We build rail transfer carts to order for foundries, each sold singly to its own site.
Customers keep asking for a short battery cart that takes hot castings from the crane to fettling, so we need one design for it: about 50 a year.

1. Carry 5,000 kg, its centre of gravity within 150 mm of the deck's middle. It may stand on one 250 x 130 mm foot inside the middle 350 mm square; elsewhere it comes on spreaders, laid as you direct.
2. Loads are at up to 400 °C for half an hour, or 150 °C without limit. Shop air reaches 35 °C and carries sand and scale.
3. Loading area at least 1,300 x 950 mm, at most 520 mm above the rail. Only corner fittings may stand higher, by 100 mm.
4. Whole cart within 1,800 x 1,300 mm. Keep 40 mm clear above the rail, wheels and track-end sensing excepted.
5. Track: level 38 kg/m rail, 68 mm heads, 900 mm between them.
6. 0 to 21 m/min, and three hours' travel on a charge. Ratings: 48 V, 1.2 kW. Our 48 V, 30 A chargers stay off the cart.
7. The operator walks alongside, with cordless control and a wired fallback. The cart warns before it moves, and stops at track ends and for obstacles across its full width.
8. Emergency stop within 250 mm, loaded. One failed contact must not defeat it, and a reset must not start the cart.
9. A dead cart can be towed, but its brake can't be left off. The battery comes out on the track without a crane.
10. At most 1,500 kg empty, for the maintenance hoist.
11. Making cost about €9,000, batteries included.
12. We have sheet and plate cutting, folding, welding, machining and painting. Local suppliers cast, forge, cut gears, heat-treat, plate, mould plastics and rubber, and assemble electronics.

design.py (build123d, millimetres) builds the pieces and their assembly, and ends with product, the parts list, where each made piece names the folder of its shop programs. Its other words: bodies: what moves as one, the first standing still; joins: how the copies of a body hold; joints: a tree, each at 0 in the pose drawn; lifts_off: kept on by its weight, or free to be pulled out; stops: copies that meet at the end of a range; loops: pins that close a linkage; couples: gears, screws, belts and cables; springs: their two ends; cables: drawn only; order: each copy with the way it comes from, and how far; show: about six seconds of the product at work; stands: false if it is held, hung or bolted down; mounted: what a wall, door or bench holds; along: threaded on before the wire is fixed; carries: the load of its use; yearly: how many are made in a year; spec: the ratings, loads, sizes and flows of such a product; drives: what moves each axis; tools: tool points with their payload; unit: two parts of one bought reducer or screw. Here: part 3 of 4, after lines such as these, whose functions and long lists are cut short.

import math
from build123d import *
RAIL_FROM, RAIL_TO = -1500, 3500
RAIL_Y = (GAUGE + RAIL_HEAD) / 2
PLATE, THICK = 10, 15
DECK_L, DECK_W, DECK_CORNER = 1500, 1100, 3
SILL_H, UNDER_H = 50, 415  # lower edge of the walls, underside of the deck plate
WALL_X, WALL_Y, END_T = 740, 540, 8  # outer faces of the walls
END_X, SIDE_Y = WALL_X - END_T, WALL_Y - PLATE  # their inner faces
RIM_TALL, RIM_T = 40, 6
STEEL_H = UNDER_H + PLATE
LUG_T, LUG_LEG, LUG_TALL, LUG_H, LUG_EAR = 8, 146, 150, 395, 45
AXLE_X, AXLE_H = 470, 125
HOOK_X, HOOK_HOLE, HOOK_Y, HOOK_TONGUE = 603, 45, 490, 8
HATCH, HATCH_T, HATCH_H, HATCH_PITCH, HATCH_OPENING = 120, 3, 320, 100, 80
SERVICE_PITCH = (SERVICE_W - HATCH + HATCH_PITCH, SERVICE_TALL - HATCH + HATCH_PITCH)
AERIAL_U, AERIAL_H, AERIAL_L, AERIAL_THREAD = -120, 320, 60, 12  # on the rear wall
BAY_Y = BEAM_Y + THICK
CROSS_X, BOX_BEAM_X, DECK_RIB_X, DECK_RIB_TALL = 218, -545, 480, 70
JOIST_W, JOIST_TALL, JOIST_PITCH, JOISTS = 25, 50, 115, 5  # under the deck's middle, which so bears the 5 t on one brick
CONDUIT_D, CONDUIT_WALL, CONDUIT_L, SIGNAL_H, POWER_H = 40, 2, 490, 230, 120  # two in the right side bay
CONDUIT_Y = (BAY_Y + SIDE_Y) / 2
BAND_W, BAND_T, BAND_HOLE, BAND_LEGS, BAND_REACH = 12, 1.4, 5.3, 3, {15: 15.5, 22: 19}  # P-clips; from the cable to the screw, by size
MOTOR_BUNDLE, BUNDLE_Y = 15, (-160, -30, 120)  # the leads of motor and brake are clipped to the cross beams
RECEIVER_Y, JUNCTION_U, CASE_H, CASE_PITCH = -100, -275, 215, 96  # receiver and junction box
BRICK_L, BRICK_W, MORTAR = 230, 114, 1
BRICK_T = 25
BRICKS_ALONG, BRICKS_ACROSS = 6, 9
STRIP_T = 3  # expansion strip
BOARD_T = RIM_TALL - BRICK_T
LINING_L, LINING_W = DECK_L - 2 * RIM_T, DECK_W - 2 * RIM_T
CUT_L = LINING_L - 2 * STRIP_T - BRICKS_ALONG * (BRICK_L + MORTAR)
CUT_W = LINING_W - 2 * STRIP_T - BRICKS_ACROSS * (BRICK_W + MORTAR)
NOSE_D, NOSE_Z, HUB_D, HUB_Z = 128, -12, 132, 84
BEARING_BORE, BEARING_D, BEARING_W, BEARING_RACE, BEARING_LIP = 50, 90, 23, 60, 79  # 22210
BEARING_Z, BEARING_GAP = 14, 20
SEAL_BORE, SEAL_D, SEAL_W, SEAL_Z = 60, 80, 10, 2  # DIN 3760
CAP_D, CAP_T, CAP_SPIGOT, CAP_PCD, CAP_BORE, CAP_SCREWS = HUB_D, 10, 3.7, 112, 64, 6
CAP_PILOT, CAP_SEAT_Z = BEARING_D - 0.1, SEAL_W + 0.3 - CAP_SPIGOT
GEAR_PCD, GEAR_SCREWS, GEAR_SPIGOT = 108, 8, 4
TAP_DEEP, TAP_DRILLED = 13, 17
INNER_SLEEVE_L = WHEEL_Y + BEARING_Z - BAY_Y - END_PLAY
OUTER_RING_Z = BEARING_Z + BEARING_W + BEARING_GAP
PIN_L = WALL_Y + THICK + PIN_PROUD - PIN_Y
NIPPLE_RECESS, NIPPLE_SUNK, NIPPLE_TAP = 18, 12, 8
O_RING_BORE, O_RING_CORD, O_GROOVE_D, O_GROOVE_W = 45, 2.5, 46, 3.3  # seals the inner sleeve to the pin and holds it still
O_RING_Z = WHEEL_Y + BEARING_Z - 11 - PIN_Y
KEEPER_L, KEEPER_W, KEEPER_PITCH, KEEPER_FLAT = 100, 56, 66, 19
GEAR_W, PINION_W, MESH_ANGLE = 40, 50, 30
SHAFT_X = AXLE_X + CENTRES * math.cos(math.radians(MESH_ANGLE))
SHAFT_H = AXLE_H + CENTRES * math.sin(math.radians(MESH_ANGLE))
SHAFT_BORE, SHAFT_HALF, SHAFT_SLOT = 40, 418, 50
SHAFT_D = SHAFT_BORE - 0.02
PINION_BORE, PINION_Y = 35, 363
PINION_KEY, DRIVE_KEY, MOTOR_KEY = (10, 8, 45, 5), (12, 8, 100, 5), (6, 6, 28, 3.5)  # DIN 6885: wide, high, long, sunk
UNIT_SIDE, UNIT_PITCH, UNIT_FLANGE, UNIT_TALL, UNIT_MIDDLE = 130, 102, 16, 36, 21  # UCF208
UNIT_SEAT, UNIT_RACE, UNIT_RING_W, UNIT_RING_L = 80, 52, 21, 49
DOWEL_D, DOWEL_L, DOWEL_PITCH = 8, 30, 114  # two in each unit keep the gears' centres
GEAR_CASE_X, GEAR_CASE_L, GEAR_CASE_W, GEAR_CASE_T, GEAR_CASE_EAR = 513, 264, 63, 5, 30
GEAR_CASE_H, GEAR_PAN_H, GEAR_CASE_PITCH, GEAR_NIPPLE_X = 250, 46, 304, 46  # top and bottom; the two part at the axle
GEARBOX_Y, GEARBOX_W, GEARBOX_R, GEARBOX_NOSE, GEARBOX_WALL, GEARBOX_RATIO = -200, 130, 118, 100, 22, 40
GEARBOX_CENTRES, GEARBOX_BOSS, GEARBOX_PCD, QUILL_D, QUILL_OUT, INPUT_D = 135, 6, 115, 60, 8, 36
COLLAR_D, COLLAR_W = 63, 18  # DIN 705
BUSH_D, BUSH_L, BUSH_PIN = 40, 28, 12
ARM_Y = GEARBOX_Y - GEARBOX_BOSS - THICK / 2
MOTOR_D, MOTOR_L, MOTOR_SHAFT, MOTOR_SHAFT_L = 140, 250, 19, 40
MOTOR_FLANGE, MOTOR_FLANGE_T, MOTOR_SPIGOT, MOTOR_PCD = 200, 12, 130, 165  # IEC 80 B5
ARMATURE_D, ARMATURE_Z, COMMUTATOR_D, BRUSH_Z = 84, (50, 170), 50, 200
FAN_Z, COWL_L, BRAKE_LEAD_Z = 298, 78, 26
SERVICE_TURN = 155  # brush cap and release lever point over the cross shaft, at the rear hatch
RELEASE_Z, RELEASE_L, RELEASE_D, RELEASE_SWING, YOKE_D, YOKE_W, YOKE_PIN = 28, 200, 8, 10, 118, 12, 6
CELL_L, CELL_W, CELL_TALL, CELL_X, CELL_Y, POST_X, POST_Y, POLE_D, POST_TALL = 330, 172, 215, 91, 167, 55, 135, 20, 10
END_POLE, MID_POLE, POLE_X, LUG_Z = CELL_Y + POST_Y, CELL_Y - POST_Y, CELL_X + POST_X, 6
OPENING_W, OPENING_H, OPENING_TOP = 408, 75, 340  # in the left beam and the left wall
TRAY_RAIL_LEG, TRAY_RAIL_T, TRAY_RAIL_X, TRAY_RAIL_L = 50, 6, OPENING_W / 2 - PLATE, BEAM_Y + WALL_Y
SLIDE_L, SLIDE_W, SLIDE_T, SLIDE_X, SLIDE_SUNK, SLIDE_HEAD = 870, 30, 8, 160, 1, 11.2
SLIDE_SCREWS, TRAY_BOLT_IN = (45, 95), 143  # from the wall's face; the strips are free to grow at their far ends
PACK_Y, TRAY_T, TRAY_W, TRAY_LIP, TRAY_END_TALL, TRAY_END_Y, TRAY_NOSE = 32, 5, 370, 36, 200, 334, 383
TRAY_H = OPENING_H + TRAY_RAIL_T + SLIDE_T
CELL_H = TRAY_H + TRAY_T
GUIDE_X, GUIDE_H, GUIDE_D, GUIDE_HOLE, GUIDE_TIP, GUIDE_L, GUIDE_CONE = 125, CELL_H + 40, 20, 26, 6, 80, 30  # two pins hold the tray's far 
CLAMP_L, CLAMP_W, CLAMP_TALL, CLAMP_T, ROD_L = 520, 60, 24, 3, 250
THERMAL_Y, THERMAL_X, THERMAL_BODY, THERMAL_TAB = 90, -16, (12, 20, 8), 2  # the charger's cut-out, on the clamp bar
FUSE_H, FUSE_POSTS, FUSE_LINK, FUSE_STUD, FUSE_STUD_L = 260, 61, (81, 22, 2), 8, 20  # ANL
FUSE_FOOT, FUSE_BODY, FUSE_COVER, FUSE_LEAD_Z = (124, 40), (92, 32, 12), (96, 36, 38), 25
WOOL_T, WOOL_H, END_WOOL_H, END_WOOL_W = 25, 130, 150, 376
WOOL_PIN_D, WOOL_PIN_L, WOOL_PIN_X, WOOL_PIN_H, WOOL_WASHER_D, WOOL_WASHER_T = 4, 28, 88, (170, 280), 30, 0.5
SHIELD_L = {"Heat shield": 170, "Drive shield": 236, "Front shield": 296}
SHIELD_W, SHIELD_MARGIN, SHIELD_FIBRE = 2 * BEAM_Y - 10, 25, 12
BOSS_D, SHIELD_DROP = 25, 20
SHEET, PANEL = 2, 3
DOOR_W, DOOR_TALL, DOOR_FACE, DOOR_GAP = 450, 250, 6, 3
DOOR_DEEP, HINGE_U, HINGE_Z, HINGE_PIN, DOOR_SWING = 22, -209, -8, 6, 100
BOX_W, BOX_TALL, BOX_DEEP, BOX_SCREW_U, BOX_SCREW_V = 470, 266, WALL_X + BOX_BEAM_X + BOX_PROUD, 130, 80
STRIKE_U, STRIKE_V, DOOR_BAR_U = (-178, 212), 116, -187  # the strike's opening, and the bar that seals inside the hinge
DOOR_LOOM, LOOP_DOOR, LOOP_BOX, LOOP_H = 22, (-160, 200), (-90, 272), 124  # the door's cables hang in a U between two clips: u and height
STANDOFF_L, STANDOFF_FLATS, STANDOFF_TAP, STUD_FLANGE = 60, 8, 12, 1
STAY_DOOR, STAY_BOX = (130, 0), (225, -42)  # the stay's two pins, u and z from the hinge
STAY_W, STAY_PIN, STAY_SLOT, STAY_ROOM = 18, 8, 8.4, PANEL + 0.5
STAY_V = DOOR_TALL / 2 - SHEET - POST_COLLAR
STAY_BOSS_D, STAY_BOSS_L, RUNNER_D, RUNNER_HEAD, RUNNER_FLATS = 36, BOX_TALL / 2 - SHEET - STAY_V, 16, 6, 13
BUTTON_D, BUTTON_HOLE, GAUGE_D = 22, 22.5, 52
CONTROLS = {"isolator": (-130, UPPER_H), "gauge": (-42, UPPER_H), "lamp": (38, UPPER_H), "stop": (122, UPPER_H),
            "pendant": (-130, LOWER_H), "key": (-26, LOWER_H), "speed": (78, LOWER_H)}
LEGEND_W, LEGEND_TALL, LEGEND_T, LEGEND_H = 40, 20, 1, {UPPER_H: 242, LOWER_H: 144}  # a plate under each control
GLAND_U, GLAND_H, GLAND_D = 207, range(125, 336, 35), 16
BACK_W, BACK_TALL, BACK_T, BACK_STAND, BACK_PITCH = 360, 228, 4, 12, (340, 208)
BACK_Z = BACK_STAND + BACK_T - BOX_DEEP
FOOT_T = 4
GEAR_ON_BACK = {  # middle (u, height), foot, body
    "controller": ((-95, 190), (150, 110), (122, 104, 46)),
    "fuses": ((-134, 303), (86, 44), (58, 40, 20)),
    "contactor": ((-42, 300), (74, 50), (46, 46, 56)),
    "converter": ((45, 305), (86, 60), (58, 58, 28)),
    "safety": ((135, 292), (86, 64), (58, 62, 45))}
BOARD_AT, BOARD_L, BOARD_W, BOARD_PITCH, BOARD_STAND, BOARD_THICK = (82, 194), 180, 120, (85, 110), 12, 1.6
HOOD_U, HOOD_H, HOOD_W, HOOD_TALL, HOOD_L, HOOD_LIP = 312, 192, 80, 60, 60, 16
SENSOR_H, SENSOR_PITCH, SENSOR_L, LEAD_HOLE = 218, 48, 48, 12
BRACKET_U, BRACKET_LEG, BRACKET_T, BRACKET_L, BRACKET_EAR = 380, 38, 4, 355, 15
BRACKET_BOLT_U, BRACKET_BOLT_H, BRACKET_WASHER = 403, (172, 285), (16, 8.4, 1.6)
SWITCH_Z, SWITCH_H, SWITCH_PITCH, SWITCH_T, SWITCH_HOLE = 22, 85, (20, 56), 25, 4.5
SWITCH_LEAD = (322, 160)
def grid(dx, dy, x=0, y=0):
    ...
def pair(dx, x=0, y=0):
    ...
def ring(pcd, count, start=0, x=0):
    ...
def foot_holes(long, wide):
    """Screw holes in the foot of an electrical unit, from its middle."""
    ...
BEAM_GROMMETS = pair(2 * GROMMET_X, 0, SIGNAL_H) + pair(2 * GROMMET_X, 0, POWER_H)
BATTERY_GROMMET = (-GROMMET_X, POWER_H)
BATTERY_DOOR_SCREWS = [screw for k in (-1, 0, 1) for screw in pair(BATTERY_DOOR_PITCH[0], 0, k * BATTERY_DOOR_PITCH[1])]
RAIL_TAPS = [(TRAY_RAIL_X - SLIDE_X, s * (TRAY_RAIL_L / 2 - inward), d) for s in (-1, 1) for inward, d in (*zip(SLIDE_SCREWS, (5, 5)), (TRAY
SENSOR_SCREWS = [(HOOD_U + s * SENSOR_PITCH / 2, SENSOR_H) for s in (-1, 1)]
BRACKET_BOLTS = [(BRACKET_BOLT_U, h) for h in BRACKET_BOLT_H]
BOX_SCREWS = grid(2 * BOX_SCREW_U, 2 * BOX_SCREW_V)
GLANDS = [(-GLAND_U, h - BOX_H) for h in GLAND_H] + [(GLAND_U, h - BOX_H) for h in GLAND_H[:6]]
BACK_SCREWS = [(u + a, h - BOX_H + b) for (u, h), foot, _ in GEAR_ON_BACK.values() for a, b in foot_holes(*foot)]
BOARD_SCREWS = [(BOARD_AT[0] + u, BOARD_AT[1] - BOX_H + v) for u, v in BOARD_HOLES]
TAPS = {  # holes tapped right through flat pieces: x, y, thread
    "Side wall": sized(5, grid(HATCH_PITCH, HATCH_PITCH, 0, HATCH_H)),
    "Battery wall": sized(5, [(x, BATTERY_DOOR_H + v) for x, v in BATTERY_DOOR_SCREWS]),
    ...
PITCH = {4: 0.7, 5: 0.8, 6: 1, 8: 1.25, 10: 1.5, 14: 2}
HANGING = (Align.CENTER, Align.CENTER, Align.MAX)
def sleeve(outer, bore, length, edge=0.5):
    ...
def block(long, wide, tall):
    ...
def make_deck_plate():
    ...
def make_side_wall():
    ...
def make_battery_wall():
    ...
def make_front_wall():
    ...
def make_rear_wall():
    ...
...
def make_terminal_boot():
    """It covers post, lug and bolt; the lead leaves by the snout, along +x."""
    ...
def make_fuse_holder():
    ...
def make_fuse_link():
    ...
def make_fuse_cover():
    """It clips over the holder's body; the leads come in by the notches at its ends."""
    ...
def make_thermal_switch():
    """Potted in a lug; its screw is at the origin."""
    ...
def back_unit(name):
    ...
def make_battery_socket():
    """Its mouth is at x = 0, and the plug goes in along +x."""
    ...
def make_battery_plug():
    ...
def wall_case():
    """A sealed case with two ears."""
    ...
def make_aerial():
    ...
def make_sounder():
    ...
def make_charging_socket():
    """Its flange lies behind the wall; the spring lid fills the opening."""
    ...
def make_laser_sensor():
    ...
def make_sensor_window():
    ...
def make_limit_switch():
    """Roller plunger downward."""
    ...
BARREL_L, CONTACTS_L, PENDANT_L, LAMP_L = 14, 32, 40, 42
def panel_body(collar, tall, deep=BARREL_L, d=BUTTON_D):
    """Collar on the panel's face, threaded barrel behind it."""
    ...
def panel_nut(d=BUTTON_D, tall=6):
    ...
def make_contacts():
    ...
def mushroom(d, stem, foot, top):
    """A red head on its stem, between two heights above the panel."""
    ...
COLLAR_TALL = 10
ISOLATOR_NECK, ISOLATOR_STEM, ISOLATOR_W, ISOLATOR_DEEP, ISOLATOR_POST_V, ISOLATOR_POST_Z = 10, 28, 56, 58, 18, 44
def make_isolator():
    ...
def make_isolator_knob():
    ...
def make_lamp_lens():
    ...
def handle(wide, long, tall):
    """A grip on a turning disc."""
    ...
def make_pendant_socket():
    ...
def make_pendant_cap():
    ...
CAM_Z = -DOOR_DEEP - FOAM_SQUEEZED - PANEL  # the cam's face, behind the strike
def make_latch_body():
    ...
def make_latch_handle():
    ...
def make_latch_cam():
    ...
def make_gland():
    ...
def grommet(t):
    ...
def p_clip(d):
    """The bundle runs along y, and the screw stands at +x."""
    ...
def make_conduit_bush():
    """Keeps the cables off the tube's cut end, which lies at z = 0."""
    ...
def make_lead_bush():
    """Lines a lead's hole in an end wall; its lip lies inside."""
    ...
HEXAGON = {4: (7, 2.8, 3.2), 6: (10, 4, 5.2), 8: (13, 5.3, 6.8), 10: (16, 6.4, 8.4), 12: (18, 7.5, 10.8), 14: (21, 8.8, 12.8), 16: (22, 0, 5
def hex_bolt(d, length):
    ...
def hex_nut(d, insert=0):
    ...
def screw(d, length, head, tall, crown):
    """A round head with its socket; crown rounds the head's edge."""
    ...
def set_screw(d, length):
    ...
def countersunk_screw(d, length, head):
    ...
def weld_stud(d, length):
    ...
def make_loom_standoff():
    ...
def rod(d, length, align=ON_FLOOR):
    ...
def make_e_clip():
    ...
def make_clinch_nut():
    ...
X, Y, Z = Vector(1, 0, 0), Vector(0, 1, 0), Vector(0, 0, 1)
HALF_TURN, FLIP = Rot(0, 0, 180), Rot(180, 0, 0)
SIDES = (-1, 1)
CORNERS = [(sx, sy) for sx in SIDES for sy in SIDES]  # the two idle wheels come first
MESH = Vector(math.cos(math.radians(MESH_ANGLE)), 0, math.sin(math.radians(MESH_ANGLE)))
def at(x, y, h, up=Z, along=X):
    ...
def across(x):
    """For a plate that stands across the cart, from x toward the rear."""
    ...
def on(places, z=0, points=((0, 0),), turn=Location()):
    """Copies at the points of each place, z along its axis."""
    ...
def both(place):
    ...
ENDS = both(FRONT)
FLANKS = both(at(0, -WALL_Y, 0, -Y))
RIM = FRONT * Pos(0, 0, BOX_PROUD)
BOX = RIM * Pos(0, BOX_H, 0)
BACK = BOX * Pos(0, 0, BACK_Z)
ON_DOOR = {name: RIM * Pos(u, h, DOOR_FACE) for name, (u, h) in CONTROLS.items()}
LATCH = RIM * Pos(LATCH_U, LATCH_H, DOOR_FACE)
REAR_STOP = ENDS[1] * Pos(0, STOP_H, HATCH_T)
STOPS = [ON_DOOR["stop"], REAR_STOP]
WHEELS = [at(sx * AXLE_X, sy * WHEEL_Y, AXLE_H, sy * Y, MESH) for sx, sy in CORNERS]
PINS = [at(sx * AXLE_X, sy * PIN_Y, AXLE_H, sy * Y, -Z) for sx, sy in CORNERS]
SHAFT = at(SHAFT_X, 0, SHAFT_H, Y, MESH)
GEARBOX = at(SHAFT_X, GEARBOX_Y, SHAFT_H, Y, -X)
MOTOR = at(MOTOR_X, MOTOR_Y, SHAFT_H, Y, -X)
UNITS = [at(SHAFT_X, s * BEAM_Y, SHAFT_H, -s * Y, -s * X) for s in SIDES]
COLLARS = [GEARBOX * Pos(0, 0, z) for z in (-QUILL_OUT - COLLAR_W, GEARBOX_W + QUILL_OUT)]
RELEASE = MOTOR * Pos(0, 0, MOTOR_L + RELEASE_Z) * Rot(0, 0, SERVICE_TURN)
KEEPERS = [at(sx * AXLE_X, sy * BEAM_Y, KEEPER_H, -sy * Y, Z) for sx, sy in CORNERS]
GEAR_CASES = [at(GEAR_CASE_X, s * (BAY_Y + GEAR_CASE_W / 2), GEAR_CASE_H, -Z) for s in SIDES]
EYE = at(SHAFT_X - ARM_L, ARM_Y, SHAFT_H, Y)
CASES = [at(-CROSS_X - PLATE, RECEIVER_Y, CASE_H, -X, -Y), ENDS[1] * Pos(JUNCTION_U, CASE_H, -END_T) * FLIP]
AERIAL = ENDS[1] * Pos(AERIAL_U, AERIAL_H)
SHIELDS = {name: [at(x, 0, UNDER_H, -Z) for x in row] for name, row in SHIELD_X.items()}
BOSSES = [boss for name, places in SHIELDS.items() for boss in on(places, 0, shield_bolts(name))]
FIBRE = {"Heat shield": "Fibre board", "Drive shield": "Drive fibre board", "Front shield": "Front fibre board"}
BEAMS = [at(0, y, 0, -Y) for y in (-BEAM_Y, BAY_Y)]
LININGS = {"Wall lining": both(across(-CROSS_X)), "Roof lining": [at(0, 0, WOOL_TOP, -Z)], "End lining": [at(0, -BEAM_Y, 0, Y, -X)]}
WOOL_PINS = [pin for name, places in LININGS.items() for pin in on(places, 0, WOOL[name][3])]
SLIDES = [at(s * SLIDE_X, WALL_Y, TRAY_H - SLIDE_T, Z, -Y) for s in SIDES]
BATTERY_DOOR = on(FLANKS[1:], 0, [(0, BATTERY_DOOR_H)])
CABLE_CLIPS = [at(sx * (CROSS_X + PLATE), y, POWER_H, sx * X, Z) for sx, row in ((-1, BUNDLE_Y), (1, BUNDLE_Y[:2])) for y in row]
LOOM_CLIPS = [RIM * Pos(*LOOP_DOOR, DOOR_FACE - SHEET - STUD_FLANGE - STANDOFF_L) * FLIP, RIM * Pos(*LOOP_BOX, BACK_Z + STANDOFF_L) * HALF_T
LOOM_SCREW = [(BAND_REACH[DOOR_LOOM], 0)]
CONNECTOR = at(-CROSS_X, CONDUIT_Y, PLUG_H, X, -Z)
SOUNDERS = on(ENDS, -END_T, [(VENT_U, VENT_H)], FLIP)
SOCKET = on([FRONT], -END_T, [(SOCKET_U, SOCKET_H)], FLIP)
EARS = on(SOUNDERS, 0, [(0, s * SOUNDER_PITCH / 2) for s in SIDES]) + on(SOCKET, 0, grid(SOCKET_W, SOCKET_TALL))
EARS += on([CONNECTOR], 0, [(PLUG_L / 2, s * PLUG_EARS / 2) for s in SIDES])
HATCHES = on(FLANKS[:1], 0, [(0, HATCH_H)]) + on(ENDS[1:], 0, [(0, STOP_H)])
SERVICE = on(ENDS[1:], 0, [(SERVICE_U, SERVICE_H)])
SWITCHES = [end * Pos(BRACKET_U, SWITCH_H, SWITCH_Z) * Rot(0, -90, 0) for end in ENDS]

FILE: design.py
HINGES = [BOX * Pos(HINGE_U, s * (BOX_TALL / 2 - SHEET), HINGE_Z) * Rot(90 * s, 0, 0) for s in SIDES]
STAY_WAY = Plane(BOX).x_dir * stay_span(0).normalized().X + Plane(BOX).z_dir * stay_span(0).normalized().Y
STAY, RUNNER = [Plane((BOX * Pos(HINGE_U + u, STAY_V, HINGE_Z + z)).position, STAY_WAY, -Z).location for u, z in (STAY_DOOR, STAY_BOX)]
BRICK_X = [(BRICK_L - LINING_L) / 2 + STRIP_T + k * (BRICK_L + MORTAR) for k in range(BRICKS_ALONG)]
BRICK_Y = [(LINING_W - BRICK_W) / 2 - STRIP_T - k * (BRICK_W + MORTAR) for k in range(BRICKS_ACROSS)]
CUT_X, CUT_Y = (LINING_L - CUT_L) / 2 - STRIP_T, (CUT_W - LINING_W) / 2 + STRIP_T
BED = [at(0, 0, STEEL_H + BOARD_T)]
TRAY = [at(0, PACK_Y, TRAY_H)]
TRAY_ENDS = [at(0, PACK_Y + s * TRAY_END_Y, CELL_H, s * Y, -s * X) for s in SIDES]
CLAMP = [at(0, PACK_Y, CELL_H + CELL_TALL)]
FUSE = on(TRAY_ENDS[1:], TRAY_T, [(0, FUSE_H - CELL_H)])
BOOTS = [at(sx * POLE_X, PACK_Y + y, CELL_H + CELL_TALL, Z, way) for sx in SIDES for y, way in ((-END_POLE, -sx * X), (-MID_POLE, Y), (MID_POLE, -Y), (END_POLE, Y))]


def case_side(y):
    """Of a side of the gear case, whose face toward the cart's middle is at y."""
    return at(AXLE_X, y + SHEET * (y > 0), AXLE_H, -Y)


PLACES = {
    "Rail": [Pos(RAIL_FROM, s * RAIL_Y, 0) for s in SIDES],
    "Deck plate": [at(0, 0, UNDER_H)],
    "Side wall": on(FLANKS[:1], -PLATE),
    "Battery wall": on(FLANKS[1:], -PLATE),
    "Front wall": on(ENDS[:1], -END_T),
    "Rear wall": on(ENDS[1:], -END_T),
    "Long beam": BEAMS[:1],
    "Battery beam": BEAMS[1:],
    "Cross beam": [across(-CROSS_X - PLATE), across(CROSS_X)],
    "Box beam": [across(BOX_BEAM_X)],
    "Deck rib": [at(DECK_RIB_X + PLATE / 2, 0, UNDER_H - DECK_RIB_TALL, Z, Y)],
    "Deck joist": [at(0, (k - (JOISTS - 1) / 2) * JOIST_PITCH, UNDER_H - JOIST_TALL) for k in range(JOISTS)],
    "Side rib": [across(sx * (CROSS_X + PLATE / 2) - PLATE / 2) * Pos(sy * (BAY_Y + SIDE_Y) / 2, 0) for sx, sy in CORNERS],
    "Hook rib": [at(sx * HOOK_X - sy * PLATE / 2, 0, 0, sy * X, sy * Y) for sx, sy in CORNERS],
    "Axle pad": on(FLANKS, 0, [(s * AXLE_X, AXLE_H) for s in SIDES]),
    "Long rim": both(at(0, (RIM_T - DECK_W) / 2, STEEL_H)),
    "Short rim": both(at((RIM_T - DECK_L) / 2, 0, STEEL_H, Z, Y)),
    "Corner lug": [at(sx * (DECK_L / 2 + LUG_T), sy * DECK_W / 2 + (sy - sx) * LUG_T / 2, LUG_H, sx * Y, -sx * X) for sx, sy in CORNERS],
    "End lug": [at(sx * DECK_L / 2 + (sx + sy) * LUG_T / 2, sy * (DECK_W / 2 + LUG_T), LUG_H, -sy * X, -sy * Y) for sx, sy in CORNERS],
    "Tray rail": [at(s * TRAY_RAIL_X, WALL_Y - TRAY_RAIL_L / 2, OPENING_H, s * Y, -s * X) for s in SIDES],
    "Torque lug": [at(CROSS_X + PLATE, ARM_Y - BUSH_L / 2 - PLATE, SHAFT_H, Y)],
    "Conduit": on([across(-CONDUIT_L / 2)], 0, [(-CONDUIT_Y, h) for h in (SIGNAL_H, POWER_H)]),
    "Conduit bush": [at(sx * CONDUIT_L / 2, -CONDUIT_Y, h, sx * X, Y) for h in (SIGNAL_H, POWER_H) for sx in SIDES],
    "Gear case": GEAR_CASES,
    "Gear case side": [case_side(s * (BAY_Y + GEAR_CASE_W)) for s in SIDES],
    "Gear nipple": on(GEAR_CASES, 0, [(GEAR_NIPPLE_X, 0)], FLIP),
    "Gear pan": [at(GEAR_CASE_X, s * (BAY_Y + SHEET + GEAR_PAN_W / 2), GEAR_PAN_H) for s in SIDES],
    "Gear pan side": [case_side(s * y) for s in SIDES for y in (BAY_Y, BAY_Y + GEAR_CASE_W)],
    "Pan bolt, thread lock": on(GEAR_CASES, GEAR_CASE_TALL + SHEET, GEAR_CASE_BOLTS),
    "Shield boss": BOSSES,
    "Weld stud": EARS,
    **{name: on(places, SHIELD_DROP) for name, places in SHIELDS.items()},
    **{FIBRE[name]: on(places, SHIELD_DROP - SHIELD_FIBRE) for name, places in SHIELDS.items()},
    "Shield bolt, thread lock": on(BOSSES, SHIELD_DROP + SHEET),
    **LININGS,
    "Lining pin": WOOL_PINS,
    "Lining washer": on(WOOL_PINS, WOOL_T),
    "Battery door": BATTERY_DOOR,
    "Battery door screw": on(BATTERY_DOOR, HATCH_T, BATTERY_DOOR_SCREWS),
    "Side hatch": HATCHES[:1],
    "Stop plate": HATCHES[1:],
    "Service hatch": SERVICE,
    "Hatch screw, thread lock": on(HATCHES, HATCH_T, grid(HATCH_PITCH, HATCH_PITCH)) + on(SERVICE, HATCH_T, grid(*SERVICE_PITCH)),
    "Insulating board": [at(0, 0, STEEL_H)],
    "Long expansion strip": both(BED[0] * Pos(0, (STRIP_T - LINING_W) / 2)),
    "Short expansion strip": both(BED[0] * Pos((STRIP_T - LINING_L) / 2, 0)),
    "Firebrick": on(BED, 0, [(x, y) for x in BRICK_X for y in BRICK_Y]),
    "Side brick": on(BED, 0, [(x, CUT_Y) for x in BRICK_X]),
    "End brick": on(BED, 0, [(CUT_X, y) for y in BRICK_Y]),
    "Corner brick": on(BED, 0, [(CUT_X, CUT_Y)]),
    "Wheel": WHEELS,
    "Bearing outer ring": [w * Pos(0, 0, z) for w in WHEELS for z in (BEARING_Z, OUTER_RING_Z)],
    "Bearing inner ring": [w * Pos(0, 0, z) for w in WHEELS for z in (BEARING_Z, OUTER_RING_Z)],
    "Distance ring": on(WHEELS, BEARING_Z + BEARING_W),
    "Middle sleeve": on(WHEELS, BEARING_Z + BEARING_W),
    "Inner sleeve": on(WHEELS, BEARING_Z - INNER_SLEEVE_L),
    "Hub seal": on(WHEELS, SEAL_Z, turn=FLIP),
    "Cap seal": on(WHEELS, HUB_Z + CAP_SEAT_Z - SEAL_W),
    "Hub cap": on(WHEELS, HUB_Z),
    "Cap bolt": on(WHEELS, HUB_Z + CAP_T, ring(CAP_PCD, CAP_SCREWS)),
    "Wheel gear": on(WHEELS[2:], NOSE_Z - GEAR_W),
    "Gear screw": on(WHEELS[2:], NOSE_Z - GEAR_W, ring(GEAR_PCD, GEAR_SCREWS), FLIP),
    "Axle pin": PINS,
    "Pin O-ring": on(PINS, O_RING_Z),
    "Grease nipple": on(PINS, PIN_L - NIPPLE_SUNK),
    "Keeper": KEEPERS,
    "Keeper bolt, thread lock": on(KEEPERS, PLATE, [(0, s * KEEPER_PITCH / 2) for s in SIDES]),
    "Cross shaft": [SHAFT],
    "Pinion key": [SHAFT * keyway(*row).location for row in SHAFT_KEYS[:2]],
    "Drive key": [SHAFT * keyway(*SHAFT_KEYS[2]).location],
    "Pinion": [at(SHAFT_X, s * PINION_Y, SHAFT_H, s * Y, MESH) for s in SIDES],
    "Circlip": [at(SHAFT_X, s * CLIP_Y, SHAFT_H, s * Y, MESH) for s in SIDES],
    "Collar": COLLARS,
    "Collar screw": on([collar * COLLAR_SCREW for collar in COLLARS], SHAFT_D / 2 + 12),

    "Grub screw": on([unit * grub for unit in UNITS for grub in GRUBS], SHAFT_D / 2 + 8),
    "Flange unit housing": UNITS,
    "Flange unit outer ring": UNITS,
    "Flange unit inner ring": UNITS,
    "Unit dowel": on(UNITS, UNIT_FLANGE, pair(DOWEL_PITCH)),
    "Flange unit bolt, thread lock": on(UNITS, UNIT_FLANGE, grid(UNIT_PITCH, UNIT_PITCH)),
    "Gearbox case": [GEARBOX],
    "Gearbox output": on([SHAFT], GEARBOX_Y),
    "Gearbox input": [MOTOR],
    "Torque arm": on([GEARBOX], -GEARBOX_BOSS - THICK),
    "Torque arm bolt, thread lock": on([GEARBOX], -GEARBOX_BOSS - THICK, ARM_BOLTS, FLIP),
    "Rubber bush": [EYE],
    "Bush bolt": on([EYE], BUSH_L / 2),
    "Bush nut": on([EYE], -BUSH_L / 2 - PLATE, turn=FLIP),
    "Motor stator": [MOTOR],
    "Motor rotor": [MOTOR],
    "Motor brush": [MOTOR * Pos(0, 0, BRUSH_Z) * Rot(0, 0, SERVICE_TURN + turn) for turn in (0, 180)],
    "Motor key": [MOTOR * keyway(MOTOR_KEY, MOTOR_SHAFT, MOTOR_KEY_Z).location],
    "Brake coil": on([MOTOR], MOTOR_L),
    "Brake plate": on([MOTOR], MOTOR_L),
    "Brake disc": on([MOTOR], MOTOR_L),
    "Brake release": [RELEASE],
    "Release spring": on([RELEASE], -RELEASE_Z, SPRING_SEATS),
    "Motor fan": on([MOTOR], FAN_Z),
    "Motor cowl": on([MOTOR], MOTOR_L),
    "Motor screw, thread lock": on([MOTOR], MOTOR_FLANGE_T, MOTOR_BOLTS),
    "Slide strip": SLIDES,
    "Strip screw": on(SLIDES, SLIDE_T - SLIDE_SUNK, [(x, 0) for x in SLIDE_SCREWS]),
    "Battery tray": TRAY,
    "Tray end": TRAY_ENDS,
    "Guide pin": on(TRAY_ENDS[:1], TRAY_T, GUIDES),
    "Tray handle": on(TRAY_ENDS[1:], 0, [(0, GUIDE_H - CELL_H)]),
    "Battery": [Pos(0, PACK_Y) * turn * at(-CELL_X, s * CELL_Y, CELL_H) for turn in (Location(), HALF_TURN) for s in (1, -1)],
    "Terminal boot": BOOTS,
    "Clamp bar": CLAMP,
    "Clamp rod": on(TRAY, ROD_L - 10, RODS),
    "Rod nut": on(TRAY, 0, RODS, FLIP) + on(CLAMP, CLAMP_T, RODS),
    "Thermal switch": on(CLAMP, CLAMP_T, [(0, THERMAL_Y)]),
    "Thermal switch screw": on(CLAMP, CLAMP_T + THERMAL_TAB, [(0, THERMAL_Y)]),
    "Tray bolt, thread lock": on(TRAY, TRAY_T, TRAY_BOLTS),
    "Main fuse": FUSE,
    "Fuse link": on(FUSE, FUSE_BODY[2]),
    "Fuse nut": on(FUSE, FUSE_BODY[2] + FUSE_LINK[2], pair(FUSE_POSTS)),
    "Fuse cover": FUSE,
    "Fuse screw": on(FUSE, FOOT_T, foot_holes(*FUSE_FOOT)),
    "Battery socket": [CONNECTOR],
    "Battery plug": [CONNECTOR],
    "Grommet": on([across(-CROSS_X - PLATE)], 0, [(CONDUIT_Y, POWER_H)]),
    "Beam grommet": on(BEAMS[:1], 0, BEAM_GROMMETS) + on(BEAMS[1:], 0, [BATTERY_GROMMET]),
    "Cable clip": CABLE_CLIPS,
    "Clip screw": on(CABLE_CLIPS, BAND_LEGS, [(BAND_REACH[MOTOR_BUNDLE], 0)]),
    "Box": on([BOX], -BOX_DEEP),
    "Box frame": [BOX],
    "Strike": on([BOX], DOOR_FACE + CAM_Z),
    "Strike foam": on([BOX], DOOR_FACE + CAM_Z + PANEL),
    "Edge guard": on([BOX], DOOR_FACE + CAM_Z, [(STRIKE_U[0], 0)]),
    "Door stud": on(LOOM_CLIPS[:1], -STANDOFF_L - STUD_FLANGE, LOOM_SCREW),
    "Loom standoff": on(LOOM_CLIPS, -STANDOFF_L, LOOM_SCREW),
    "Loom clip": LOOM_CLIPS,
    "Loom screw": on(LOOM_CLIPS, BAND_LEGS, LOOM_SCREW) + on(LOOM_CLIPS[1:], -STANDOFF_L - BACK_T, LOOM_SCREW, FLIP),
    "Door bar": [BOX * Plane((DOOR_BAR_U + SHEET / 2, 0, DOOR_FACE - SHEET), (0, 1, 0), (-1, 0, 0)).location],
    "Door stay": [STAY],
    "Door post": [STAY],
    "Stay clip": on([STAY], STAY_ROOM, turn=Rot(0, 0, 180)),
    "Stay boss": on([RUNNER], -STAY_BOSS_L),
    "Stay runner": [RUNNER],
    "Runner screw, thread lock": on([RUNNER], -STAY_BOSS_L - SHEET, turn=FLIP),
    "Hinge bush": HINGES,
    "Hinge pin": on(HINGES, -SHEET),
    "Clinch nut": on([BOX], SHEET - BOX_DEEP, BOX_SCREWS),
    "Backplate standoff": on([BOX], -BOX_DEEP, grid(*BACK_PITCH)),
    "Box bolt": on([BOX], -BOX_DEEP - PLATE, BOX_SCREWS, FLIP),
    "Gland": on([BOX], -BOX_DEEP, GLANDS, FLIP),
    "Gland nut": on([BOX], SHEET - BOX_DEEP, GLANDS),
    "Backplate": on([BACK], -BACK_T),
    "Backplate screw": on([BACK], 0, grid(*BACK_PITCH)),
    **{piece: on([RIM], BACK_Z, [GEAR_ON_BACK[name][0]]) for piece, name in (
        ("Motor controller", "controller"), ("Branch fuses", "fuses"), ("Main contactor", "contactor"), ("Converter", "converter"), ("Safety relay", "safety"))},
    "Unit screw": on([BACK], FOOT_T, BACK_SCREWS),
    "Board standoff": on([BACK], -BACK_T, BOARD_SCREWS),
    "Relay board": on([RIM], BACK_Z - BACK_T + BOARD_STAND, [BOARD_AT]),
    "Board screw": on([BACK], BOARD_STAND - BACK_T + BOARD_THICK, BOARD_SCREWS),
    "Door": on([BOX], DOOR_FACE, turn=Rot(0, 180, 0)),
    "Legend plate": on([RIM], DOOR_FACE, [(u, LEGEND_H[h]) for u, h in CONTROLS.values()]),
    "Isolator": on([ON_DOOR["isolator"]], -SHEET),
    "Isolator nut": [ON_DOOR["isolator"]],
    "Isolator knob": [ON_DOOR["isolator"]],
    "Charge gauge": [ON_DOOR["gauge"]],
    "Gauge nut": on([ON_DOOR["gauge"]], -SHEET, turn=FLIP),
    "Lamp": [ON_DOOR["lamp"]],
    "Lamp lens": [ON_DOOR["lamp"]],
    "Emergency stop button": STOPS,
    "Emergency stop head": STOPS,
    "Emergency stop contacts": STOPS,
    "Pendant socket": [ON_DOOR["pendant"]],
    "Pendant socket cap": [ON_DOOR["pendant"]],
    **{piece: [ON_DOOR["key"]] for piece in ("Key switch", "Key switch key", "Key switch contacts")},
    **{piece: [ON_DOOR["speed"]] for piece in ("Speed selector", "Speed selector grip", "Speed selector contacts")},
    **{piece: [LATCH] for piece in ("Latch body", "Latch handle", "Latch cam")},
    "Panel nut": on([ON_DOOR[name] for name in ("lamp", "stop", "pendant", "key", "speed")] + [LATCH], -SHEET, turn=FLIP) + on([REAR_STOP], -HATCH_T, turn=FLIP),
    "Hood base": ENDS,
    "Hood": on(ENDS, SHEET + HOOD_L / 2, [(HOOD_U, HOOD_H + HOOD_TALL)], Rot(90, 0, 0)),
    "Laser sensor": on(ENDS, SHEET, [(HOOD_U, SENSOR_H)]),
    "Laser sensor window": on(ENDS, SHEET + SENSOR_L, [(HOOD_U, SENSOR_H)]),
    "Sensor screw": on(ENDS, SHEET + FOOT_T, SENSOR_SCREWS),
    "Lead bush": on(ENDS, -END_T, [(HOOD_U, SENSOR_H), SWITCH_LEAD]),
    "Switch bracket": on(ENDS, 0, [(BRACKET_U, SILL_H)]),
    "Bracket washer": on(ENDS, BRACKET_T, BRACKET_BOLTS),
    "Bracket bolt, thread lock": on(ENDS, BRACKET_T + BRACKET_WASHER[2], BRACKET_BOLTS),
    "Limit switch": SWITCHES,
    "Switch screw": on(SWITCHES, SWITCH_T, grid(*SWITCH_PITCH)),
    "Switch nut": on(SWITCHES, -BRACKET_T, grid(*SWITCH_PITCH), FLIP * Rot(0, 0, 90)),
    "Sounder": SOUNDERS,
    "Charging socket": SOCKET,
    "Stud nut": on(EARS, FOOT_T),
    "Radio receiver": CASES[:1],
    "Junction box": CASES[1:],
    "Case screw": on(CASES, FOOT_T, pair(CASE_PITCH)),
    "Aerial": [AERIAL],
    "Aerial nut": on([AERIAL], -END_T, turn=FLIP),
}


def put(name, piece):
    return [place * piece for place in PLACES[name]]


if __name__ == "__main__":
    assembly = Compound(children=[
        *put("Rail", make_rail()),  # Rail
        *put("Deck plate", make_deck_plate()),  # Deck plate
        *put("Side wall", make_side_wall()),  # Side wall
        *put("Battery wall", make_battery_wall()),  # Battery wall
        *put("Front wall", make_front_wall()),  # Front wall
        *put("Rear wall", make_rear_wall()),  # Rear wall
        *put("Long beam", make_long_beam()),  # Long beam
        *put("Battery beam", make_battery_beam()),  # Battery beam
        *put("Cross beam", make_cross_beam()),  # Cross beam
        *put("Box beam", make_box_beam()),  # Box beam
        *put("Deck rib", make_deck_rib()),  # Deck rib
        *put("Deck joist", make_deck_joist()),  # Deck joist
        *put("Side rib", make_side_rib()),  # Side rib
        *put("Hook rib", make_hook_rib()),  # Hook rib
        *put("Axle pad", make_axle_pad()),  # Axle pad
        *put("Long rim", make_long_rim()),  # Long rim
        *put("Short rim", make_short_rim()),  # Short rim
        *put("Corner lug", make_corner_lug()),  # Corner lug
        *put("End lug", make_end_lug()),  # End lug
        *put("Tray rail", make_tray_rail()),  # Tray rail
        *put("Torque lug", make_torque_lug()),  # Torque lug
        *put("Conduit", make_conduit()),  # Conduit
        *put("Conduit bush", make_conduit_bush()),  # Conduit bush
        *put("Gear case", make_gear_case()),  # Gear case
        *put("Gear case side", make_gear_case_side()),  # Gear case side
        *put("Gear nipple", make_grease_nipple()),  # Gear nipple
        *put("Gear pan", make_gear_pan()),  # Gear pan
        *put("Gear pan side", make_gear_pan_side()),  # Gear pan side
        *put("Pan bolt, thread lock", hex_bolt(6, 12)),  # Pan bolt, thread lock
        *put("Shield boss", make_shield_boss()),  # Shield boss
        *put("Weld stud", weld_stud(6, 12)),  # Weld stud
        *put("Heat shield", make_heat_shield()),  # Heat shield
        *put("Drive shield", make_drive_shield()),  # Drive shield
        *put("Front shield", make_front_shield()),  # Front shield
        *put("Fibre board", fibre_board("Heat shield")),  # Fibre board
        *put("Drive fibre board", fibre_board("Drive shield")),  # Drive fibre board
        *put("Front fibre board", fibre_board("Front shield")),  # Front fibre board
        *put("Shield bolt, thread lock", hex_bolt(8, 16)),  # Shield bolt, thread lock
        *put("Wall lining", wool_slab("Wall lining")),  # Wall lining
        *put("Roof lining", wool_slab("Roof lining")),  # Roof lining
        *put("End lining", wool_slab("End lining")),  # End lining
        *put("Lining pin", weld_stud(WOOL_PIN_D, WOOL_PIN_L)),  # Lining pin
        *put("Lining washer", sleeve(WOOL_WASHER_D, WOOL_PIN_D, WOOL_WASHER_T, 0)),  # Lining washer
        *put("Battery door", make_battery_door()),  # Battery door
        *put("Battery door screw", screw(5, 10, 9.5, 2.75, 2.4)),  # Battery door screw
        *put("Side hatch", make_side_hatch()),  # Side hatch
        *put("Stop plate", make_stop_plate()),  # Stop plate
        *put("Service hatch", make_service_hatch()),  # Service hatch
        *put("Hatch screw, thread lock", screw(5, 10, 9.5, 2.75, 2.4)),  # Hatch screw, thread lock
        *put("Insulating board", block(LINING_L, LINING_W, BOARD_T)),  # Insulating board
        *put("Long expansion strip", block(LINING_L, STRIP_T, BRICK_T)),  # Long expansion strip
        *put("Short expansion strip", block(STRIP_T, LINING_W - 2 * STRIP_T, BRICK_T)),  # Short expansion strip
        *put("Firebrick", block(BRICK_L, BRICK_W, BRICK_T)),  # Firebrick
        *put("Side brick", block(BRICK_L, CUT_W, BRICK_T)),  # Side brick
        *put("End brick", block(CUT_L, BRICK_W, BRICK_T)),  # End brick
        *put("Corner brick", block(CUT_L, CUT_W, BRICK_T)),  # Corner brick
        *put("Wheel", make_wheel()),  # Wheel
        *put("Bearing outer ring", make_bearing_outer()),  # Bearing outer ring
        *put("Bearing inner ring", make_bearing_inner()),  # Bearing inner ring
        *put("Distance ring", make_distance_ring()),  # Distance ring
        *put("Middle sleeve", make_middle_sleeve()),  # Middle sleeve
        *put("Inner sleeve", make_inner_sleeve()),  # Inner sleeve
        *put("Hub seal", make_seal()),  # Hub seal
        *put("Cap seal", make_seal()),  # Cap seal
        *put("Hub cap", make_hub_cap()),  # Hub cap
        *put("Cap bolt", hex_bolt(8, 20)),  # Cap bolt
        *put("Wheel gear", make_wheel_gear()),  # Wheel gear
        *put("Gear screw", screw(8, 50, 13, 8, 0.7)),  # Gear screw
        *put("Axle pin", make_axle_pin()),  # Axle pin
        *put("Pin O-ring", make_o_ring()),  # Pin O-ring
        *put("Grease nipple", make_grease_nipple()),  # Grease nipple
        *put("Keeper", make_keeper()),  # Keeper
        *put("Keeper bolt, thread lock", hex_bolt(10, 20)),  # Keeper bolt, thread lock
        *put("Cross shaft", make_cross_shaft()),  # Cross shaft
        *put("Pinion key", parallel_key(PINION_KEY)),  # Pinion key
        *put("Drive key", parallel_key(DRIVE_KEY)),  # Drive key
        *put("Pinion", make_pinion()),  # Pinion
        *put("Circlip", make_circlip()),  # Circlip
        *put("Collar", make_collar()),  # Collar
        *put("Collar screw", set_screw(10, 12)),  # Collar screw
        *put("Grub screw", set_screw(8, 8)),  # Grub screw
        *put("Flange unit housing", make_unit_housing()),  # Flange unit housing
        *put("Flange unit outer ring", make_unit_outer()),  # Flange unit outer ring
        *put("Flange unit inner ring", make_unit_inner()),  # Flange unit inner ring
        *put("Unit dowel", make_unit_dowel()),  # Unit dowel
        *put("Flange unit bolt, thread lock", hex_bolt(14, 30)),  # Flange unit bolt, thread lock
        *put("Gearbox case", make_gearbox_case()),  # Gearbox case
        *put("Gearbox output", make_gearbox_output()),  # Gearbox output
        *put("Gearbox input", make_gearbox_input()),  # Gearbox input
        *put("Torque arm", make_torque_arm()),  # Torque arm
        *put("Torque arm bolt, thread lock", hex_bolt(10, 30)),  # Torque arm bolt, thread lock
        *put("Rubber bush", make_rubber_bush()),  # Rubber bush
        *put("Bush bolt", hex_bolt(12, 55)),  # Bush bolt
        *put("Bush nut", hex_nut(12, 3.6)),  # Bush nut
        *put("Motor stator", make_motor_stator()),  # Motor stator
        *put("Motor rotor", make_motor_rotor()),  # Motor rotor
        *put("Motor brush", make_motor_brush()),  # Motor brush
        *put("Motor key", parallel_key(MOTOR_KEY)),  # Motor key
        *put("Brake coil", make_brake_coil()),  # Brake coil
        *put("Brake plate", make_brake_plate()),  # Brake plate
        *put("Brake disc", make_brake_disc()),  # Brake disc
        *put("Brake release", make_brake_release()),  # Brake release
        *put("Release spring", make_release_spring()),  # Release spring
        *put("Motor fan", make_motor_fan()),  # Motor fan
        *put("Motor cowl", make_motor_cowl()),  # Motor cowl
        *put("Motor screw, thread lock", screw(10, 25, 16, 10, 0.9)),  # Motor screw, thread lock
        *put("Slide strip", make_slide_strip()),  # Slide strip
        *put("Strip screw", countersunk_screw(5, 12, SLIDE_HEAD)),  # Strip screw
        *put("Battery tray", make_battery_tray()),  # Battery tray
        *put("Tray end", make_tray_end()),  # Tray end
        *put("Guide pin", make_guide_pin()),  # Guide pin
        *put("Tray handle", make_tray_handle()),  # Tray handle
        *put("Battery", make_battery()),  # Battery
        *put("Terminal boot", make_terminal_boot()),  # Terminal boot
        *put("Clamp bar", make_clamp_bar()),  # Clamp bar
        *put("Clamp rod", rod(8, ROD_L, HANGING)),  # Clamp rod
        *put("Rod nut", hex_nut(8, 2.4)),  # Rod nut
        *put("Thermal switch", make_thermal_switch()),  # Thermal switch
        *put("Thermal switch screw", screw(4, 6, 8, 3.1, 1.7)),  # Thermal switch screw
        *put("Tray bolt, thread lock", hex_bolt(8, 20)),  # Tray bolt, thread lock
        *put("Main fuse", make_fuse_holder()),  # Main fuse
        *put("Fuse link", make_fuse_link()),  # Fuse link
        *put("Fuse nut", hex_nut(FUSE_STUD)),  # Fuse nut
        *put("Fuse cover", make_fuse_cover()),  # Fuse cover
        *put("Fuse screw", screw(4, 8, 8, 3.1, 1.7)),  # Fuse screw
        *put("Battery socket", make_battery_socket()),  # Battery socket
        *put("Battery plug", make_battery_plug()),  # Battery plug
        *put("Grommet", grommet(PLATE)),  # Grommet
        *put("Beam grommet", grommet(THICK)),  # Beam grommet
        *put("Cable clip", p_clip(MOTOR_BUNDLE)),  # Cable clip
        *put("Clip screw", screw(5, 12, 9.5, 2.75, 2.4)),  # Clip screw
        *put("Box", make_box()),  # Box
        *put("Box frame", make_box_frame()),  # Box frame
        *put("Strike", make_strike()),  # Strike
        *put("Strike foam", make_strike_foam()),  # Strike foam
        *put("Edge guard", make_edge_guard()),  # Edge guard
        *put("Door stud", weld_stud(5, 10)),  # Door stud
        *put("Loom standoff", make_loom_standoff()),  # Loom standoff
        *put("Loom clip", p_clip(DOOR_LOOM)),  # Loom clip
        *put("Loom screw", screw(5, 12, 9.5, 2.75, 2.4)),  # Loom screw
        *put("Door bar", make_door_bar()),  # Door bar
        *put("Door stay", make_door_stay()),  # Door stay
        *put("Door post", make_door_post()),  # Door post
        *put("Stay clip", make_e_clip()),  # Stay clip
        *put("Stay boss", make_stay_boss()),  # Stay boss
        *put("Stay runner", make_stay_runner()),  # Stay runner
        *put("Runner screw, thread lock", screw(5, 25, 9.5, 2.75, 2.4)),  # Runner screw, thread lock
        *put("Hinge bush", make_hinge_bush()),  # Hinge bush
        *put("Hinge pin", rod(HINGE_PIN, 16)),  # Hinge pin
        *put("Clinch nut", make_clinch_nut()),  # Clinch nut
        *put("Backplate standoff", sleeve(CLINCH_HOLE, 6, BACK_STAND, 0)),  # Backplate standoff
        *put("Box bolt", hex_bolt(6, 20)),  # Box bolt
        *put("Gland", make_gland()),  # Gland
        *put("Gland nut", hex_nut(GLAND_D)),  # Gland nut
        *put("Backplate", make_backplate()),  # Backplate
        *put("Backplate screw", screw(6, 10, 10.5, 3.3, 2.8)),  # Backplate screw
        *put("Motor controller", back_unit("controller")),  # Motor controller
        *put("Branch fuses", back_unit("fuses")),  # Branch fuses
        *put("Main contactor", back_unit("contactor")),  # Main contactor
        *put("Converter", back_unit("converter")),  # Converter
        *put("Safety relay", back_unit("safety")),  # Safety relay
        *put("Unit screw", screw(4, 8, 8, 3.1, 1.7)),  # Unit screw
        *put("Board standoff", sleeve(STANDOFF_HOLE, 3, BOARD_STAND, 0)),  # Board standoff
        *put("Relay board", make_relay_board()),  # Relay board
        *put("Board screw", screw(3, 6, 5.6, 2.4, 1.3)),  # Board screw
        *put("Door", make_door()),  # Door
        *put("Legend plate", block(LEGEND_W, LEGEND_TALL, LEGEND_T)),  # Legend plate
        *put("Isolator", make_isolator()),  # Isolator
        *put("Isolator nut", panel_nut(tall=ISOLATOR_NECK)),  # Isolator nut
        *put("Isolator knob", make_isolator_knob()),  # Isolator knob
        *put("Charge gauge", panel_body(64, 4, 40, GAUGE_D)),  # Charge gauge
        *put("Gauge nut", panel_nut(GAUGE_D)),  # Gauge nut
        *put("Lamp", panel_body(29, COLLAR_TALL - 3, LAMP_L)),  # Lamp
        *put("Lamp lens", make_lamp_lens()),  # Lamp lens
        *put("Emergency stop button", panel_body(29.5, COLLAR_TALL)),  # Emergency stop button
        *put("Emergency stop head", mushroom(32, 22, COLLAR_TALL, 33)),  # Emergency stop head
        *put("Emergency stop contacts", make_contacts()),  # Emergency stop contacts
        *put("Pendant socket", make_pendant_socket()),  # Pendant socket
        *put("Pendant socket cap", make_pendant_cap()),  # Pendant socket cap
        *put("Key switch", panel_body(30, COLLAR_TALL)),  # Key switch
        *put("Key switch key", handle(3, 20, 24)),  # Key switch key
        *put("Key switch contacts", make_contacts()),  # Key switch contacts
        *put("Speed selector", panel_body(30, COLLAR_TALL)),  # Speed selector
        *put("Speed selector grip", handle(8, 26, 15)),  # Speed selector grip
        *put("Speed selector contacts", make_contacts()),  # Speed selector contacts
        *put("Latch body", make_latch_body()),  # Latch body
        *put("Latch handle", make_latch_handle()),  # Latch handle
        *put("Latch cam", make_latch_cam()),  # Latch cam
        *put("Panel nut", panel_nut()),  # Panel nut
        *put("Hood base", make_hood_base()),  # Hood base
        *put("Hood", make_hood()),  # Hood
        *put("Laser sensor", make_laser_sensor()),  # Laser sensor
        *put("Laser sensor window", make_sensor_window()),  # Laser sensor window
        *put("Sensor screw", screw(5, 12, 9.5, 2.75, 2.4)),  # Sensor screw
        *put("Lead bush", make_lead_bush()),  # Lead bush
        *put("Switch bracket", make_switch_bracket()),  # Switch bracket
        *put("Bracket washer", sleeve(*BRACKET_WASHER, 0)),  # Bracket washer
        *put("Bracket bolt, thread lock", hex_bolt(8, 16)),  # Bracket bolt, thread lock
        *put("Limit switch", make_limit_switch()),  # Limit switch
        *put("Switch screw", screw(4, 35, 8, 3.1, 1.7)),  # Switch screw
        *put("Switch nut", hex_nut(4)),  # Switch nut
        *put("Sounder", make_sounder()),  # Sounder
        *put("Charging socket", make_charging_socket()),  # Charging socket
        *put("Stud nut", hex_nut(6, 1.8)),  # Stud nut
        *put("Radio receiver", wall_case()),  # Radio receiver
        *put("Junction box", wall_case()),  # Junction box
        *put("Case screw", screw(5, 12, 9.5, 2.75, 2.4)),  # Case screw
        *put("Aerial", make_aerial()),  # Aerial
        *put("Aerial nut", hex_nut(AERIAL_THREAD)),  # Aerial nut
    ])


# ======== Product

YELLOW, GREY, BLUE, BLACK, RED = "#f0a90c paint", "#bfc4c8 paint", "#0b72d8 paint", "black plastic", "#d01c1c plastic"
S235, S355, DC01, DX51D, C45, ALLOY, ACETAL = "mild steel S235", "steel S355", "steel DC01", "galvanised steel DX51D", "steel C45", "alloy steel 42CrMo4", "acetal (POM)"
FIRECLAY = "#e9c8b6 paint"


def every(*pieces):
    return [f"{piece}-{k + 1}" for piece in pieces for k in range(len(PLACES[piece]))]


def share(piece, k, parts=4):
    """The copies of a piece that belong to the k-th of several like groups."""
    count = len(PLACES[piece]) // parts
    return every(piece)[k * count:(k + 1) * count]


def point(place):
    return [round(v, 3) for v in place.position]


def thread(d, start, end, pitch=None, male=False):
    return {"male": male, "d": d, "pitch": pitch or PITCH[d], "from": list(start), "to": list(end)}


def made(name, material, finish, t=0, threads=()):
    threads = [*threads, *[thread(d, (x, y, 0), (x, y, t)) for x, y, d in TAPS.get(name, ())]]
    return {name: {"folder": name.lower().replace(" ", "_"), "material": material, "finish": finish, **({"threads": threads} if threads else {})}}


def bought(what, **pieces):
    """The pieces of one unit: material, finish, grams, and threads if it has any."""
    return {name.replace("_", " "): {"bought": what, "material": row[0], "finish": row[1], "grams": round(row[2], 1), **({"threads": row[3]} if row[3:] else {})}
            for name, row in pieces.items()}


def radial(d, place, outer, pitch=None):
    """The thread of a set screw in a ring on the cross shaft."""
    return thread(d, *[point(place * Pos(0, 0, z / 2)) for z in (SHAFT_BORE, outer)], pitch)


def axial(d, start, end, male):
    return [thread(d, (0, 0, start), (0, 0, end), PITCH.get(d, 1.5), male)]


def barrel(deep, d=BUTTON_D, male=True):
    return axial(d, 0, deep, male)


def brick(piece, long, wide):
    return bought(f"fireclay split brick {long} x {wide} x {BRICK_T}", **{piece: ("fireclay ceramic", FIRECLAY, long * wide * BRICK_T * 2.15e-3)})

def fibre(name):
    long = SHIELD_L[name]
    return bought(f"ceramic fibre board {SHIELD_FIBRE} mm, cut to {long} x {SHIELD_W}", **{FIBRE[name]: ("ceramic fibre", "white", long * SHIELD_W * SHIELD_FIBRE * 0.32e-3)})


def wool(name):
    wide, low, high, _ = WOOL[name]
    return bought(f"foil-faced rock wool slab {WOOL_T} mm, 0.04 W/m K, cut to {wide} x {high - low}", **{name: ("rock wool", "aluminium", wide * (high - low) * WOOL_T * 0.1e-3)})


def key_named(key):
    return f"parallel key DIN6885 A {key[0]} x {key[1]} x {key[2]}, steel C45"


FRAME = {"Deck plate": 0, "Long beam": THICK, "Battery beam": THICK, "Cross beam": PLATE, "Box beam": 0, "Deck rib": 0, "Deck joist": 0, "Side rib": 0, "Hook rib": 0,
         "Side wall": PLATE, "Battery wall": PLATE, "Front wall": END_T, "Rear wall": END_T, "Axle pad": 0, "Long rim": 0, "Short rim": 0, "Corner lug": 0, "End lug": 0,
         "Torque lug": 0, "Shield boss": SHIELD_DROP, "Conduit": 0, "Gear case side": 0}  # the weldment, with the thickness of what is tapped
LONG_BEAMS, SIDE_WALLS = every("Long beam", "Battery beam"), every("Side wall", "Battery wall")
BRICKS = every("Firebrick", "Side brick", "End brick", "Corner brick")
STEEL, BRIGHT, ZINC = "steel", "bright steel", "zinc steel"
NIPPLE = (ZINC, YELLOW, 6, [thread(10, (0, 0, -5.5), (0, 0, 0), 1, True)])

PIECES = {
    **{name: entry for piece, t in FRAME.items() for name, entry in made(piece, S355 if piece == "Deck joist" else S235, YELLOW, t).items()},
    **made("Side hatch", S235, YELLOW), **made("Stop plate", S235, YELLOW), **made("Service hatch", S235, YELLOW), **made("Battery door", S235, YELLOW),
    **made("Tray rail", S235, YELLOW, threads=[thread(d, (x, 0, z), (x, TRAY_RAIL_T, z)) for x, z, d in RAIL_TAPS]), **made("Slide strip", ACETAL, "white plastic"),
    **made("Gear case", S235, YELLOW, threads=[thread(10, (GEAR_NIPPLE_X, 0, 0), (GEAR_NIPPLE_X, 0, GEAR_CASE_T), 1)]
           + [thread(6, (x, y, GEAR_CASE_TALL - GEAR_CASE_T), (x, y, GEAR_CASE_TALL)) for x, y in GEAR_CASE_BOLTS]),
    **made("Gear pan", S235, "dark grey paint"), **made("Gear pan side", S235, "dark grey paint"),
    **made("Switch bracket", S235, YELLOW), **made("Hood", DC01, BLUE), **made("Hood base", DC01, BLUE),
    **made("Wheel", ALLOY, "blackened steel", threads=[thread(8, (x, y, HUB_Z), (x, y, HUB_Z - TAP_DEEP)) for x, y in ring(CAP_PCD, CAP_SCREWS)]
           + [thread(8, (x, y, NOSE_Z), (x, y, NOSE_Z + TAP_DEEP)) for x, y in ring(GEAR_PCD, GEAR_SCREWS)]),
    **made("Axle pin", ALLOY, YELLOW, threads=[thread(10, (0, 0, PIN_L - NIPPLE_SUNK), (0, 0, PIN_L - NIPPLE_SUNK - NIPPLE_TAP), 1)]),
    **made("Hub cap", C45, "blackened steel"), **made("Distance ring", C45, STEEL),
    **made("Inner sleeve", C45, BRIGHT), **made("Middle sleeve", C45, STEEL),
    **made("Keeper", S235, ZINC), **made("Wheel gear", ALLOY, STEEL), **made("Pinion", ALLOY, STEEL),
    **made("Cross shaft", C45, BRIGHT), **made("Torque arm", S235, "dark grey paint"),
    **made("Battery tray", S235, "dark grey paint"), **made("Guide pin", S235, "dark grey paint"), **made("Clamp bar", S235, "dark grey paint", CLAMP_T),
    **made("Tray end", S235, "dark grey paint", TRAY_T), **made("Tray handle", S235, "dark grey paint"),
    **made("Heat shield", DC01, ZINC), **made("Drive shield", DC01, ZINC), **made("Front shield", DC01, ZINC),
    **made("Box", DC01, GREY), **made("Box frame", DC01, GREY), **made("Strike", DC01, GREY), **made("Hinge bush", S235, GREY), **made("Door", DC01, GREY),
    **made("Door stay", DC01, ZINC), **made("Door bar", DC01, GREY), **made("Door post", S235, GREY), **made("Stay boss", S235, GREY),
    **made("Stay runner", S235, ZINC, threads=[thread(5, (0, 0, 0), (0, 0, STAY_ROOM + RUNNER_HEAD))]),
    **made("Backplate", DX51D, ZINC, BACK_T), **made("Relay board", "FR4", "green"),
    **bought("rail 38 kg/m, 5 m", Rail=("steel", "#55524c steel", 38.7 * (RAIL_TO - RAIL_FROM))),
    **brick("Firebrick", BRICK_L, BRICK_W), **brick("Side brick", BRICK_L, CUT_W), **brick("End brick", CUT_L, BRICK_W), **brick("Corner brick", CUT_L, CUT_W),
    **bought(f"calcium silicate board {BOARD_T} mm, 500 kg/m3, 0.09 W/m K, 5 MPa, cut to size", Insulating_board=("calcium silicate", "white", LINING_L * LINING_W * BOARD_T * 0.5e-3)),
    **bought(f"ceramic fibre strip {BRICK_T} x 3, 1488 long", Long_expansion_strip=("ceramic fibre", FIRECLAY, 23)),
    **bought(f"ceramic fibre strip {BRICK_T} x 3, 1082 long", Short_expansion_strip=("ceramic fibre", FIRECLAY, 17)),
    **fibre("Heat shield"), **fibre("Drive shield"), **fibre("Front shield"), **wool("Wall lining"), **wool("Roof lining"), **wool("End lining"),
    **bought("insulation weld pin 4 x 28 with flange, steel 4.8", Lining_pin=(S235, STEEL, 2.8)),
    **bought("self-locking insulation washer 30 mm, for 4 mm pins", Lining_washer=("spring steel", ZINC, 2.7)),
    **bought("spherical roller bearing 22210, 50 x 90 x 23", Bearing_outer_ring=("bearing steel 100Cr6", BRIGHT, 450), Bearing_inner_ring=("bearing steel 100Cr6", BRIGHT, 155)),
    **bought("rotary shaft seal 60 x 80 x 10, type A, nbr", Hub_seal=("rubber", "black rubber", 48)),
    **bought("rotary shaft seal 60 x 80 x 10, type A, nbr", Cap_seal=("rubber", "black rubber", 48)),
    "Pin O-ring": {"bought": f"ORING {O_RING_BORE}x{O_RING_CORD}"},
    **bought("cone-head grease nipple M10x1", Grease_nipple=NIPPLE), **bought("cone-head grease nipple M10x1", Gear_nipple=NIPPLE),
    **bought("four-bolt flange bearing UCF208, 40 mm, C 29.6 kN, its two dowel holes reamed at assembly", Flange_unit_housing=("cast iron", "green paint", 1280),
             Flange_unit_outer_ring=("bearing steel 100Cr6", BRIGHT, 341),
             Flange_unit_inner_ring=("bearing steel 100Cr6", BRIGHT, 279, [radial(8, grub, UNIT_RACE) for grub in GRUBS])),
    **bought("pull dowel 8 m6 x 30, ISO 8735, hardened", Unit_dowel=(STEEL, BRIGHT, 10.5)),
    **bought(key_named(PINION_KEY), Pinion_key=(C45, BRIGHT, 27)), **bought(key_named(DRIVE_KEY), Drive_key=(C45, BRIGHT, 73)), **bought(key_named(MOTOR_KEY), Motor_key=(C45, BRIGHT, 7.5)),
    **bought("shaft circlip DIN 471 35 x 1.5, groove 33 x 1.6", Circlip=("spring steel", "blackened steel", 4)),
    **bought("shaft collar DIN 705 A 40", Collar=(STEEL, "blackened steel", 250, [radial(10, COLLAR_SCREW, COLLAR_D)])),
    **bought("rubber-metal bush 12 x 40 x 28", Rubber_bush=("rubber in steel sleeves", "black rubber", 95)),
    **bought("shaft-mounted helical gearbox 40:1, 400 N m, hollow shaft 40, hardened gears",
             Gearbox_case=("cast iron", "#3f6b52 paint", 19000, [thread(10, (x, y, -GEARBOX_BOSS), (x, y, 20 - GEARBOX_BOSS)) for x, y in ARM_BOLTS]
                           + [thread(10, (GEARBOX_CENTRES + x, y, GEARBOX_W), (GEARBOX_CENTRES + x, y, GEARBOX_W - 18)) for x, y in MOTOR_BOLTS]),
             Gearbox_output=(STEEL, BRIGHT, 8500), Gearbox_input=(STEEL, BRIGHT, 2200)),
    **bought("brushed DC motor 48 V 1.2 kW 1500 rpm with suppression capacitors and spring-applied brake 8 N m 24 V with spring-return hand release",
             Motor_stator=(STEEL, "#3f6b52 paint", 14000), Motor_rotor=(STEEL, "copper", 6000), Motor_brush=("carbon", "black", 25),
             Brake_coil=(STEEL, ZINC, 1010), Brake_plate=(STEEL, STEEL, 350), Brake_disc=(STEEL, "black", 145),
             Brake_release=(STEEL, ZINC, 210), Release_spring=("spring steel", STEEL, 1.2), Motor_fan=("PA6", BLACK, 55), Motor_cowl=(STEEL, "#3f6b52 paint", 550)),
    **bought("sealed lead-acid battery 12 V 100 Ah, M8 terminals", Battery=("lead-acid", "dark grey plastic", 30000)),
    **bought("battery terminal boot for M8 posts and 10 mm2 cable", Terminal_boot=("rubber", "black rubber", 9)),
    **bought("bimetal thermal switch 45 C, opens when hot, potted in an M4 lug, with its lead", Thermal_switch=("brass", BLACK, 8)),
    **bought("two-pole battery connector 120 A with two pilot contacts, touch-proof, with sprung contacts that latch", Battery_socket=("PC", "grey plastic", 90), Battery_plug=("PC", "grey plastic", 80)),
    **bought("reversing DC motor controller 48 V 100 A, current limit 46 A, with precharge and outputs for contactor and brake", Motor_controller=("aluminium", BLACK, 1300)),
    **bought("safety relay 24 V 2 W, two channels, cross-short detection, monitored reset, force-guided contacts 6 A, one of them separate, for 48 V", Safety_relay=("PA6", "#e8c400 plastic", 210)),
    **bought("fuse block 58 V with cover, two separate ways, fuses 30 A and 7.5 A", Branch_fuses=("PA6", BLACK, 90)),
    **bought("ANL fuse 60 A 80 V in its covered holder, M8 studs 61 apart", Fuse_link=("copper", "tin", 35), Fuse_cover=("PC", "clear", 25),
             Main_fuse=("PA6", BLACK, 90, [thread(FUSE_STUD, (x, y, FUSE_BODY[2]), (x, y, FUSE_BODY[2] + FUSE_STUD_L), male=True) for x, y in pair(FUSE_POSTS)]),
             Fuse_nut=(STEEL, ZINC, 5, axial(FUSE_STUD, 0, HEXAGON[FUSE_STUD][2], False))),
    **bought("DC contactor 48 V 100 A, coil 24 V 8 W, with auxiliary NC", Main_contactor=("PA6", BLACK, 400)),
    **bought("DC-DC converter 48 V to 24 V 5 A, fused input", Converter=("aluminium", "aluminium", 280)),
